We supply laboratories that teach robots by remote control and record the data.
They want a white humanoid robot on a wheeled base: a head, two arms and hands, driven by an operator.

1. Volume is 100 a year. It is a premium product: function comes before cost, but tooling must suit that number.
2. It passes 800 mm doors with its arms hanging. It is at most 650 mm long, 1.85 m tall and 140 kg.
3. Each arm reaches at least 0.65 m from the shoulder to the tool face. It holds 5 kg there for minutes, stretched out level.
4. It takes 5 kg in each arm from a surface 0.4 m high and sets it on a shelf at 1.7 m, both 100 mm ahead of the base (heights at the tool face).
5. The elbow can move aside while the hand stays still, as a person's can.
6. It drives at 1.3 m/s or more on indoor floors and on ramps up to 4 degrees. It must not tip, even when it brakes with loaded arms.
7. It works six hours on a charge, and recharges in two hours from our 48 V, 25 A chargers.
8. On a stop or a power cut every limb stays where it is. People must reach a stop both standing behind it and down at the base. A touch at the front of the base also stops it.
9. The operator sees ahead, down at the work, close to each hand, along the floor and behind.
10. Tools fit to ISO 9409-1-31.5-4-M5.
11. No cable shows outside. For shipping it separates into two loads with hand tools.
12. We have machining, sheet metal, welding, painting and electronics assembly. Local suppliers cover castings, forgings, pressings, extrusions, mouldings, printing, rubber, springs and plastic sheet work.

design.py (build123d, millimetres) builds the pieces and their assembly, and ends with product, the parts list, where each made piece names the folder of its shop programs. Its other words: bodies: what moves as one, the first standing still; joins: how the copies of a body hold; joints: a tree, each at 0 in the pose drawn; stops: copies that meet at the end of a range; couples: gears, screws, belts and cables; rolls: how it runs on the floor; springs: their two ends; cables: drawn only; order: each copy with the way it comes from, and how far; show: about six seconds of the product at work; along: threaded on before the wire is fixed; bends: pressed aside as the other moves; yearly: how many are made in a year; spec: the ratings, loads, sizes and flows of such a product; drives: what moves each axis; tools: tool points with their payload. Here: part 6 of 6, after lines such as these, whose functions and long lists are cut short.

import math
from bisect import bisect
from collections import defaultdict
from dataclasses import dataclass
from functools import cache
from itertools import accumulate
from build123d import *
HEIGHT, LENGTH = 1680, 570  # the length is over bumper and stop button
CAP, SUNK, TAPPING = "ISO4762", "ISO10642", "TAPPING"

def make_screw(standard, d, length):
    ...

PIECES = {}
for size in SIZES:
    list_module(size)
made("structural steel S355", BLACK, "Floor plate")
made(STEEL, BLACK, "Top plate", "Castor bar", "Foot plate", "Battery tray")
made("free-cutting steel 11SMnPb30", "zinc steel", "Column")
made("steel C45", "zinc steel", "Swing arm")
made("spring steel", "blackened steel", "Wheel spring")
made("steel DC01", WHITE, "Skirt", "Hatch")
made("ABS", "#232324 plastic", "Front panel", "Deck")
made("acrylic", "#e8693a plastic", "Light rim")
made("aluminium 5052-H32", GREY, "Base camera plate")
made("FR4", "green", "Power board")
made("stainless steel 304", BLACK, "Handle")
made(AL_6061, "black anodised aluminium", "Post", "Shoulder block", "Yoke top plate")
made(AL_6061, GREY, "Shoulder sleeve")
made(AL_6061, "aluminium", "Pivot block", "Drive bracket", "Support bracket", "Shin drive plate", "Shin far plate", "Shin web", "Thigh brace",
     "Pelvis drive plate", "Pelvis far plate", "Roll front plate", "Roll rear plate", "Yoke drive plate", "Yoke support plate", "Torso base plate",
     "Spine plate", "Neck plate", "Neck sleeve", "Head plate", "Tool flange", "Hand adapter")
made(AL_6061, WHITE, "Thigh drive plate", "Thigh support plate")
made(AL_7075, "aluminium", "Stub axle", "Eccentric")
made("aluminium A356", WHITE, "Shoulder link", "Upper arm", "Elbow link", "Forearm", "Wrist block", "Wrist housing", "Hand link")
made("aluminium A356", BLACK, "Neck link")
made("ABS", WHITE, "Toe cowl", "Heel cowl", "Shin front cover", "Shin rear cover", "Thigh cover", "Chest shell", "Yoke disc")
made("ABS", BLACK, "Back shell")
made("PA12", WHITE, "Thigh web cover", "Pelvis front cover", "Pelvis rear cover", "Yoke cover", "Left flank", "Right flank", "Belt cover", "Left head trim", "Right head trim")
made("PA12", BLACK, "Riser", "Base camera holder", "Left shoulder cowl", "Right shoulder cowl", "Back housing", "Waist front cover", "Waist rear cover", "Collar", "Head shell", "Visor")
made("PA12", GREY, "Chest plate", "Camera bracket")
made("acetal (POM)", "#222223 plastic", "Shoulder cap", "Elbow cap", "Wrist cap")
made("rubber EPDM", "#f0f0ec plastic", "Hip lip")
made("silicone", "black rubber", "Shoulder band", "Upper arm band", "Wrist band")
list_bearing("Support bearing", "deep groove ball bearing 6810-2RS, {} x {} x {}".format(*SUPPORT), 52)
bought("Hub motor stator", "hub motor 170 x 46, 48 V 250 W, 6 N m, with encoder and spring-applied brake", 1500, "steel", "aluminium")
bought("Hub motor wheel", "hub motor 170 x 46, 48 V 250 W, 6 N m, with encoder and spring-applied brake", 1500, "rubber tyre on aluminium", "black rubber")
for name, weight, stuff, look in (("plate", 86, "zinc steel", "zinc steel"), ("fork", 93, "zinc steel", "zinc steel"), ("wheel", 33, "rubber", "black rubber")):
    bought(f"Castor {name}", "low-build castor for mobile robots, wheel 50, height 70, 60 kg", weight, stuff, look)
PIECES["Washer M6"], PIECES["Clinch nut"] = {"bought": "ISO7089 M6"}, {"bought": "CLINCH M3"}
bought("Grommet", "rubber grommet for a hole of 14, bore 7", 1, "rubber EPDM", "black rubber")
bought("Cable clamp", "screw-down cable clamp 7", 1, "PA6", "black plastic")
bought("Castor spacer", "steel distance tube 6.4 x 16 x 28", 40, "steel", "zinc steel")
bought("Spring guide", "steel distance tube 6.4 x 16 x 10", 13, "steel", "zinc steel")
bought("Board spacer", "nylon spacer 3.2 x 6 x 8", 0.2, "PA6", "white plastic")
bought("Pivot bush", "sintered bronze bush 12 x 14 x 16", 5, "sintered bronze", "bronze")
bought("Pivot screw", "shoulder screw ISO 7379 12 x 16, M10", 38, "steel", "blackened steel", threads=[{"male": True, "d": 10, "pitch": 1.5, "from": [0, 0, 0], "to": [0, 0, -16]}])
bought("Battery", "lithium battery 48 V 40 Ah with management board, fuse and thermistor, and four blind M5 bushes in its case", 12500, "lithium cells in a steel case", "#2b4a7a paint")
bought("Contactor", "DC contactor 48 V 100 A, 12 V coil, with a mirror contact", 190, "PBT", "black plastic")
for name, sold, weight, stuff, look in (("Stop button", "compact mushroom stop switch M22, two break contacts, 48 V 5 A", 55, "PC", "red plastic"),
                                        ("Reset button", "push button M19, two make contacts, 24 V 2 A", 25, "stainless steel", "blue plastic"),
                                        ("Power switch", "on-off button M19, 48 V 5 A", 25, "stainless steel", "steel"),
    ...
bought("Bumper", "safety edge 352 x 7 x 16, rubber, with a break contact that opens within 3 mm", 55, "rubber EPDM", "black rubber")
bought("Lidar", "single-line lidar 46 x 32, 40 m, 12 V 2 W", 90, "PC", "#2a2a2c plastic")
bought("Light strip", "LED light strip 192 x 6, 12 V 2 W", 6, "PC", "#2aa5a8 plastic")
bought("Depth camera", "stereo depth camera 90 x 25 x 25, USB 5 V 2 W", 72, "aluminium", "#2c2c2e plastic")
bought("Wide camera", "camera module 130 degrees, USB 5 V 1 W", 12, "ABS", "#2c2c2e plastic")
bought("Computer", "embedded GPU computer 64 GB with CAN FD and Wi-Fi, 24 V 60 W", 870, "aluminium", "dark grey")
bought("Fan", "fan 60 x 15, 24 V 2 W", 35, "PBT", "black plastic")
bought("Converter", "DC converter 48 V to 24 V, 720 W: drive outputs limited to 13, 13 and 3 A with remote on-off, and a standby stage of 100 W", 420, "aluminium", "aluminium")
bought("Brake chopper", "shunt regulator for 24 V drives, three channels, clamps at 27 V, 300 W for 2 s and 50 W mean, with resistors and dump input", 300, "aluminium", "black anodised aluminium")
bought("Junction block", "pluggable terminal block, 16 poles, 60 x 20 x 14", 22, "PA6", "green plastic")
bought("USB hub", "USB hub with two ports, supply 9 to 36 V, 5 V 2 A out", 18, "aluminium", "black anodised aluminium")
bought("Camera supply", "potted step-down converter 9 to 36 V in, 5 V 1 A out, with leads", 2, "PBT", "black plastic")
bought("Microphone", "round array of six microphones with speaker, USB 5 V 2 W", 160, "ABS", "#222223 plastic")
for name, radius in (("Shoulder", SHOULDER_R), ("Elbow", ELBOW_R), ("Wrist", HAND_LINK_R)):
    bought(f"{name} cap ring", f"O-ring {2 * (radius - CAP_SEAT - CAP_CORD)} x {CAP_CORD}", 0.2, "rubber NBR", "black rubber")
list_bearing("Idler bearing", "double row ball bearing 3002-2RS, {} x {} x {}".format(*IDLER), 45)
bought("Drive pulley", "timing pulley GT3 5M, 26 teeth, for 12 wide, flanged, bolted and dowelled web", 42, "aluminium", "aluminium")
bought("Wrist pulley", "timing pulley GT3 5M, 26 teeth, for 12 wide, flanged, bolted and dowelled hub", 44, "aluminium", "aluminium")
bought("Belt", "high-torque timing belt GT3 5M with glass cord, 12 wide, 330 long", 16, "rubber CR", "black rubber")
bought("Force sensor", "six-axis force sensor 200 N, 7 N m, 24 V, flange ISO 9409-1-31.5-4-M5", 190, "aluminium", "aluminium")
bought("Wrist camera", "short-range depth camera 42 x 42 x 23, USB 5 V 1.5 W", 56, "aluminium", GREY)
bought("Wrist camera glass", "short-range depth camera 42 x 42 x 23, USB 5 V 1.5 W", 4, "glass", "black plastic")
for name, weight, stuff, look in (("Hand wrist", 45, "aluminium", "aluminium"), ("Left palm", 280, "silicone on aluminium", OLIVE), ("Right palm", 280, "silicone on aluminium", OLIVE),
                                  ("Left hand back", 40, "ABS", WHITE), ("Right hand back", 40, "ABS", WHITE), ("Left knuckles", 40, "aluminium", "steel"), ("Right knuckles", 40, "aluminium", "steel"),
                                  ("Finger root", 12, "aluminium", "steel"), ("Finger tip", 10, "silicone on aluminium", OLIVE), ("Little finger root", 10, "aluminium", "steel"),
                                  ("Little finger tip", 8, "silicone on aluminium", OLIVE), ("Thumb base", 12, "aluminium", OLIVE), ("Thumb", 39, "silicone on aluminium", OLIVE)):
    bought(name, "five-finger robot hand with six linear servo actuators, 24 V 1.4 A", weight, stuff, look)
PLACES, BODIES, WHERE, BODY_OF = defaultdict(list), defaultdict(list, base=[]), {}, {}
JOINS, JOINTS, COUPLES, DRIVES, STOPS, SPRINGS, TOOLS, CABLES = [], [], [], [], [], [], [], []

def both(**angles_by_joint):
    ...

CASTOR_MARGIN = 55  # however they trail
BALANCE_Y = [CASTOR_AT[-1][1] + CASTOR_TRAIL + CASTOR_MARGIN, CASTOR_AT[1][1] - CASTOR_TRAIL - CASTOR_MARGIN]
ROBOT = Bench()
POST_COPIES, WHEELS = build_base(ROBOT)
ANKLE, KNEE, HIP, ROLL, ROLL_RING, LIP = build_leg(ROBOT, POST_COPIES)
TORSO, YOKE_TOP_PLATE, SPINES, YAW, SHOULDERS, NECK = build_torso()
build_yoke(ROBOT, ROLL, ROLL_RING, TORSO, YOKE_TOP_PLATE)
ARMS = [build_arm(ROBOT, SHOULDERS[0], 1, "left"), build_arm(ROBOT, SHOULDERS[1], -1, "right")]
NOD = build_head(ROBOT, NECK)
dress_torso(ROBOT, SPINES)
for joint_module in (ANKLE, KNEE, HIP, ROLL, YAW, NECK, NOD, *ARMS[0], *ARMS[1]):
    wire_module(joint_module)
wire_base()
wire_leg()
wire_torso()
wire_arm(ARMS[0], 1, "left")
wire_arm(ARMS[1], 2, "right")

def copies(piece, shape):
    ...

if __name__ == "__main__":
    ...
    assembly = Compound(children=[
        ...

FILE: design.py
        *copies("Screw M2x6", make_screw(CAP, 2, 6)),  # Screw M2x6
        *copies("Screw M3x10", make_screw(CAP, 3, 10)),  # Screw M3x10
        *copies("Screw M3x12 countersunk", make_screw(SUNK, 3, 12)),  # Screw M3x12 countersunk
        *copies("Screw M3x16", make_screw(CAP, 3, 16)),  # Screw M3x16
        *copies("Screw M3x16 countersunk", make_screw(SUNK, 3, 16)),  # Screw M3x16 countersunk
        *copies("Screw M3x20", make_screw(CAP, 3, 20)),  # Screw M3x20
        *copies("Screw M3x20 countersunk", make_screw(SUNK, 3, 20)),  # Screw M3x20 countersunk
        *copies("Screw M3x25 countersunk", make_screw(SUNK, 3, 25)),  # Screw M3x25 countersunk
        *copies("Screw M3x5", make_screw(CAP, 3, 5)),  # Screw M3x5
        *copies("Screw M3x6", make_screw(CAP, 3, 6)),  # Screw M3x6
        *copies("Screw M3x8", make_screw(CAP, 3, 8)),  # Screw M3x8
        *copies("Screw M3x8 countersunk", make_screw(SUNK, 3, 8)),  # Screw M3x8 countersunk
        *copies("Screw M4x10", make_screw(CAP, 4, 10)),  # Screw M4x10
        *copies("Screw M4x10 countersunk", make_screw(SUNK, 4, 10)),  # Screw M4x10 countersunk
        *copies("Screw M4x12", make_screw(CAP, 4, 12)),  # Screw M4x12
        *copies("Screw M4x12 countersunk", make_screw(SUNK, 4, 12)),  # Screw M4x12 countersunk
        *copies("Screw M4x16", make_screw(CAP, 4, 16)),  # Screw M4x16
        *copies("Screw M4x16 countersunk", make_screw(SUNK, 4, 16)),  # Screw M4x16 countersunk
        *copies("Screw M4x20", make_screw(CAP, 4, 20)),  # Screw M4x20
        *copies("Screw M4x20 countersunk", make_screw(SUNK, 4, 20)),  # Screw M4x20 countersunk
        *copies("Screw M4x25", make_screw(CAP, 4, 25)),  # Screw M4x25
        *copies("Screw M4x25 countersunk", make_screw(SUNK, 4, 25)),  # Screw M4x25 countersunk
        *copies("Screw M5x10 countersunk", make_screw(SUNK, 5, 10)),  # Screw M5x10 countersunk
        *copies("Screw M5x12 countersunk", make_screw(SUNK, 5, 12)),  # Screw M5x12 countersunk
        *copies("Screw M5x16", make_screw(CAP, 5, 16)),  # Screw M5x16
        *copies("Screw M5x16 countersunk", make_screw(SUNK, 5, 16)),  # Screw M5x16 countersunk
        *copies("Screw M5x20 countersunk", make_screw(SUNK, 5, 20)),  # Screw M5x20 countersunk
        *copies("Screw M5x25", make_screw(CAP, 5, 25)),  # Screw M5x25
        *copies("Screw M5x30", make_screw(CAP, 5, 30)),  # Screw M5x30
        *copies("Screw M6x12", make_screw(CAP, 6, 12)),  # Screw M6x12
        *copies("Screw M6x16", make_screw(CAP, 6, 16)),  # Screw M6x16
        *copies("Screw M6x20", make_screw(CAP, 6, 20)),  # Screw M6x20
        *copies("Screw M6x20 countersunk", make_screw(SUNK, 6, 20)),  # Screw M6x20 countersunk
        *copies("Screw M6x25", make_screw(CAP, 6, 25)),  # Screw M6x25
        *copies("Screw M6x25 countersunk", make_screw(SUNK, 6, 25)),  # Screw M6x25 countersunk
        *copies("Screw M6x30", make_screw(CAP, 6, 30)),  # Screw M6x30
        *copies("Screw M6x45", make_screw(CAP, 6, 45)),  # Screw M6x45
        *copies("Screw M6x8", make_screw(CAP, 6, 8)),  # Screw M6x8
        *copies("Screw M8x20", make_screw(CAP, 8, 20)),  # Screw M8x20
        *copies("Screw M8x20 countersunk", make_screw(SUNK, 8, 20)),  # Screw M8x20 countersunk
        *copies("Screw M8x25 countersunk", make_screw(SUNK, 8, 25)),  # Screw M8x25 countersunk
        *copies("Screw ST2.2x13", make_screw(TAPPING, 2.2, 13)),  # Screw ST2.2x13
        *copies("Screw ST2.2x6.5", make_screw(TAPPING, 2.2, 6.5)),  # Screw ST2.2x6.5
        *copies("Screw ST2.2x9.5", make_screw(TAPPING, 2.2, 9.5)),  # Screw ST2.2x9.5
        *copies("Screw ST2.9x13", make_screw(TAPPING, 2.9, 13)),  # Screw ST2.9x13
        *copies("Screw ST2.9x19", make_screw(TAPPING, 2.9, 19)),  # Screw ST2.9x19
        *copies("Screw ST2.9x9.5", make_screw(TAPPING, 2.9, 9.5)),  # Screw ST2.9x9.5
    ])


def fingers(angle):
    return both(index_finger=angle, middle_finger=angle, ring_finger=angle, little_finger=angle, thumb=angle / 3)


product = {
    "name": "RealMan wheeled humanoid",
    "yearly": 100,
    "pieces": PIECES,
    "bodies": dict(BODIES),
    "joins": JOINS,
    "joints": sorted(JOINTS, key=lambda joint: joint["name"].endswith("rotor")),
    "stops": STOPS,
    "springs": SPRINGS,
    "bends": [[LIP, "Yoke cover-1"], [LIP, "Yoke disc-1"]],
    "couples": COUPLES,
    "drives": DRIVES,
    "tools": TOOLS,
    "rolls": {"along": [0, -1, 0], "wheels": WHEELS},
    "tipping_limit": {"inside_castors": CASTOR_MARGIN, "y": BALANCE_Y},
    # Rails
    #   48 V standby, 3 A: battery, fuse and power switch on the power board, service cable, junction block; it feeds the standby stage of the converter.
    #   48 V drive, 50 A: battery, contactor, studs and fuses of the power board; 15 A to each wheel driver, 20 A up the trunk (four contacts a pole) through the five large driver boards to the converter.
    #   24 V drive, 13 + 13 + 3 A: converter; along the harnesses of the arms and the neck from board to board. The brake chopper burns what a braking joint gives back.
    #   24 V standby, 4 A: converter; computer, and through it fan, chest and rear cameras.
    #   12 V, 2 A, and 5 V, 1 A: power board; stop circuit, contactor coil, lidar, light strip and base cameras.
    #   5 V, 2 A in the head and 1 A in each wrist: USB hub and camera supplies, from the ends of the harnesses. Force sensors and hands take 24 V.
    # Each motor with its thermistor (three leads) and each brake (blue lead) hang on the driver board of their module, which also reads both encoder rings.
    # On the medium board the motor's plug is keyed differently from the bus plugs.
    # Peak phase current, r.m.s.: 2.3 A of size 11 on the small board; 11 A of size 17 slim and 12 A of size 17 on the medium one; 10 A of size 25 and 18 A of size 32 on the large one.
    # Each hub motor hangs on a large board in the base, whose onward bus socket stays empty; its cable fans out to the motor, encoder and brake sockets
    # CAN FD: computer, junction block, service cable with a drop to each large board, power board, and a grey lead to each wheel driver; and from the computer along each harness.
    # The cameras' data pairs pass the boards by, and are drawn as part of the grey leads, simplified. Each black cable holds plus, minus and signals in one sheath.
    # Leads are threaded with their contacts crimped on, and these click into the plugs before a module goes into its housing.
    # Stop circuit: two relays on the power board hold themselves, each through its own contact of both stop buttons, and one through the bumper too. In series they give the run line.
    #   Without it the contactor drops, the large boards' brakes close at once, the converter's drive outputs go off and the chopper drains them; the computer stays on, and reads the line.
    #   Only the reset button restarts, and only if the contactor's mirror contact shows it open; while it is held it bridges the bumper, so that the robot can back off.
    "cables": CABLES,
    "order": ROBOT.steps,
    "show": [
        {"move": {"roll": 300, "neck yaw": 40, **both(shoulder_roll=12, elbow=60)}, "seconds": 1.2},
        {"move": {"ankle": 48, "knee": 96, "hip": 62, "neck yaw": 0, "neck pitch": 20, **both(shoulder_pitch=45, shoulder_roll=20, elbow=35, wrist_pitch=20, forearm_twist=15)}, "seconds": 1.6},
        {"move": {**both(shoulder_roll=4, upper_arm_twist=12, wrist_roll=15), **fingers(45)}, "seconds": 0.6},
        {"move": {"ankle": 8, "knee": 16, "hip": 8, "waist yaw": 50, "waist roll": 6, "neck pitch": -15, **both(shoulder_pitch=85, elbow=55, wrist_pitch=-40, forearm_twist=0)}, "seconds": 1.8},
        {"move": {"waist roll": 0, "neck yaw": -45, **both(shoulder_roll=20, wrist_roll=0), **fingers(0)}, "seconds": 0.8},
    ],
    "spec": {"size": [None, LENGTH, HEIGHT], "grams": 125000, "volts": 48, "run_hours": 6},
}
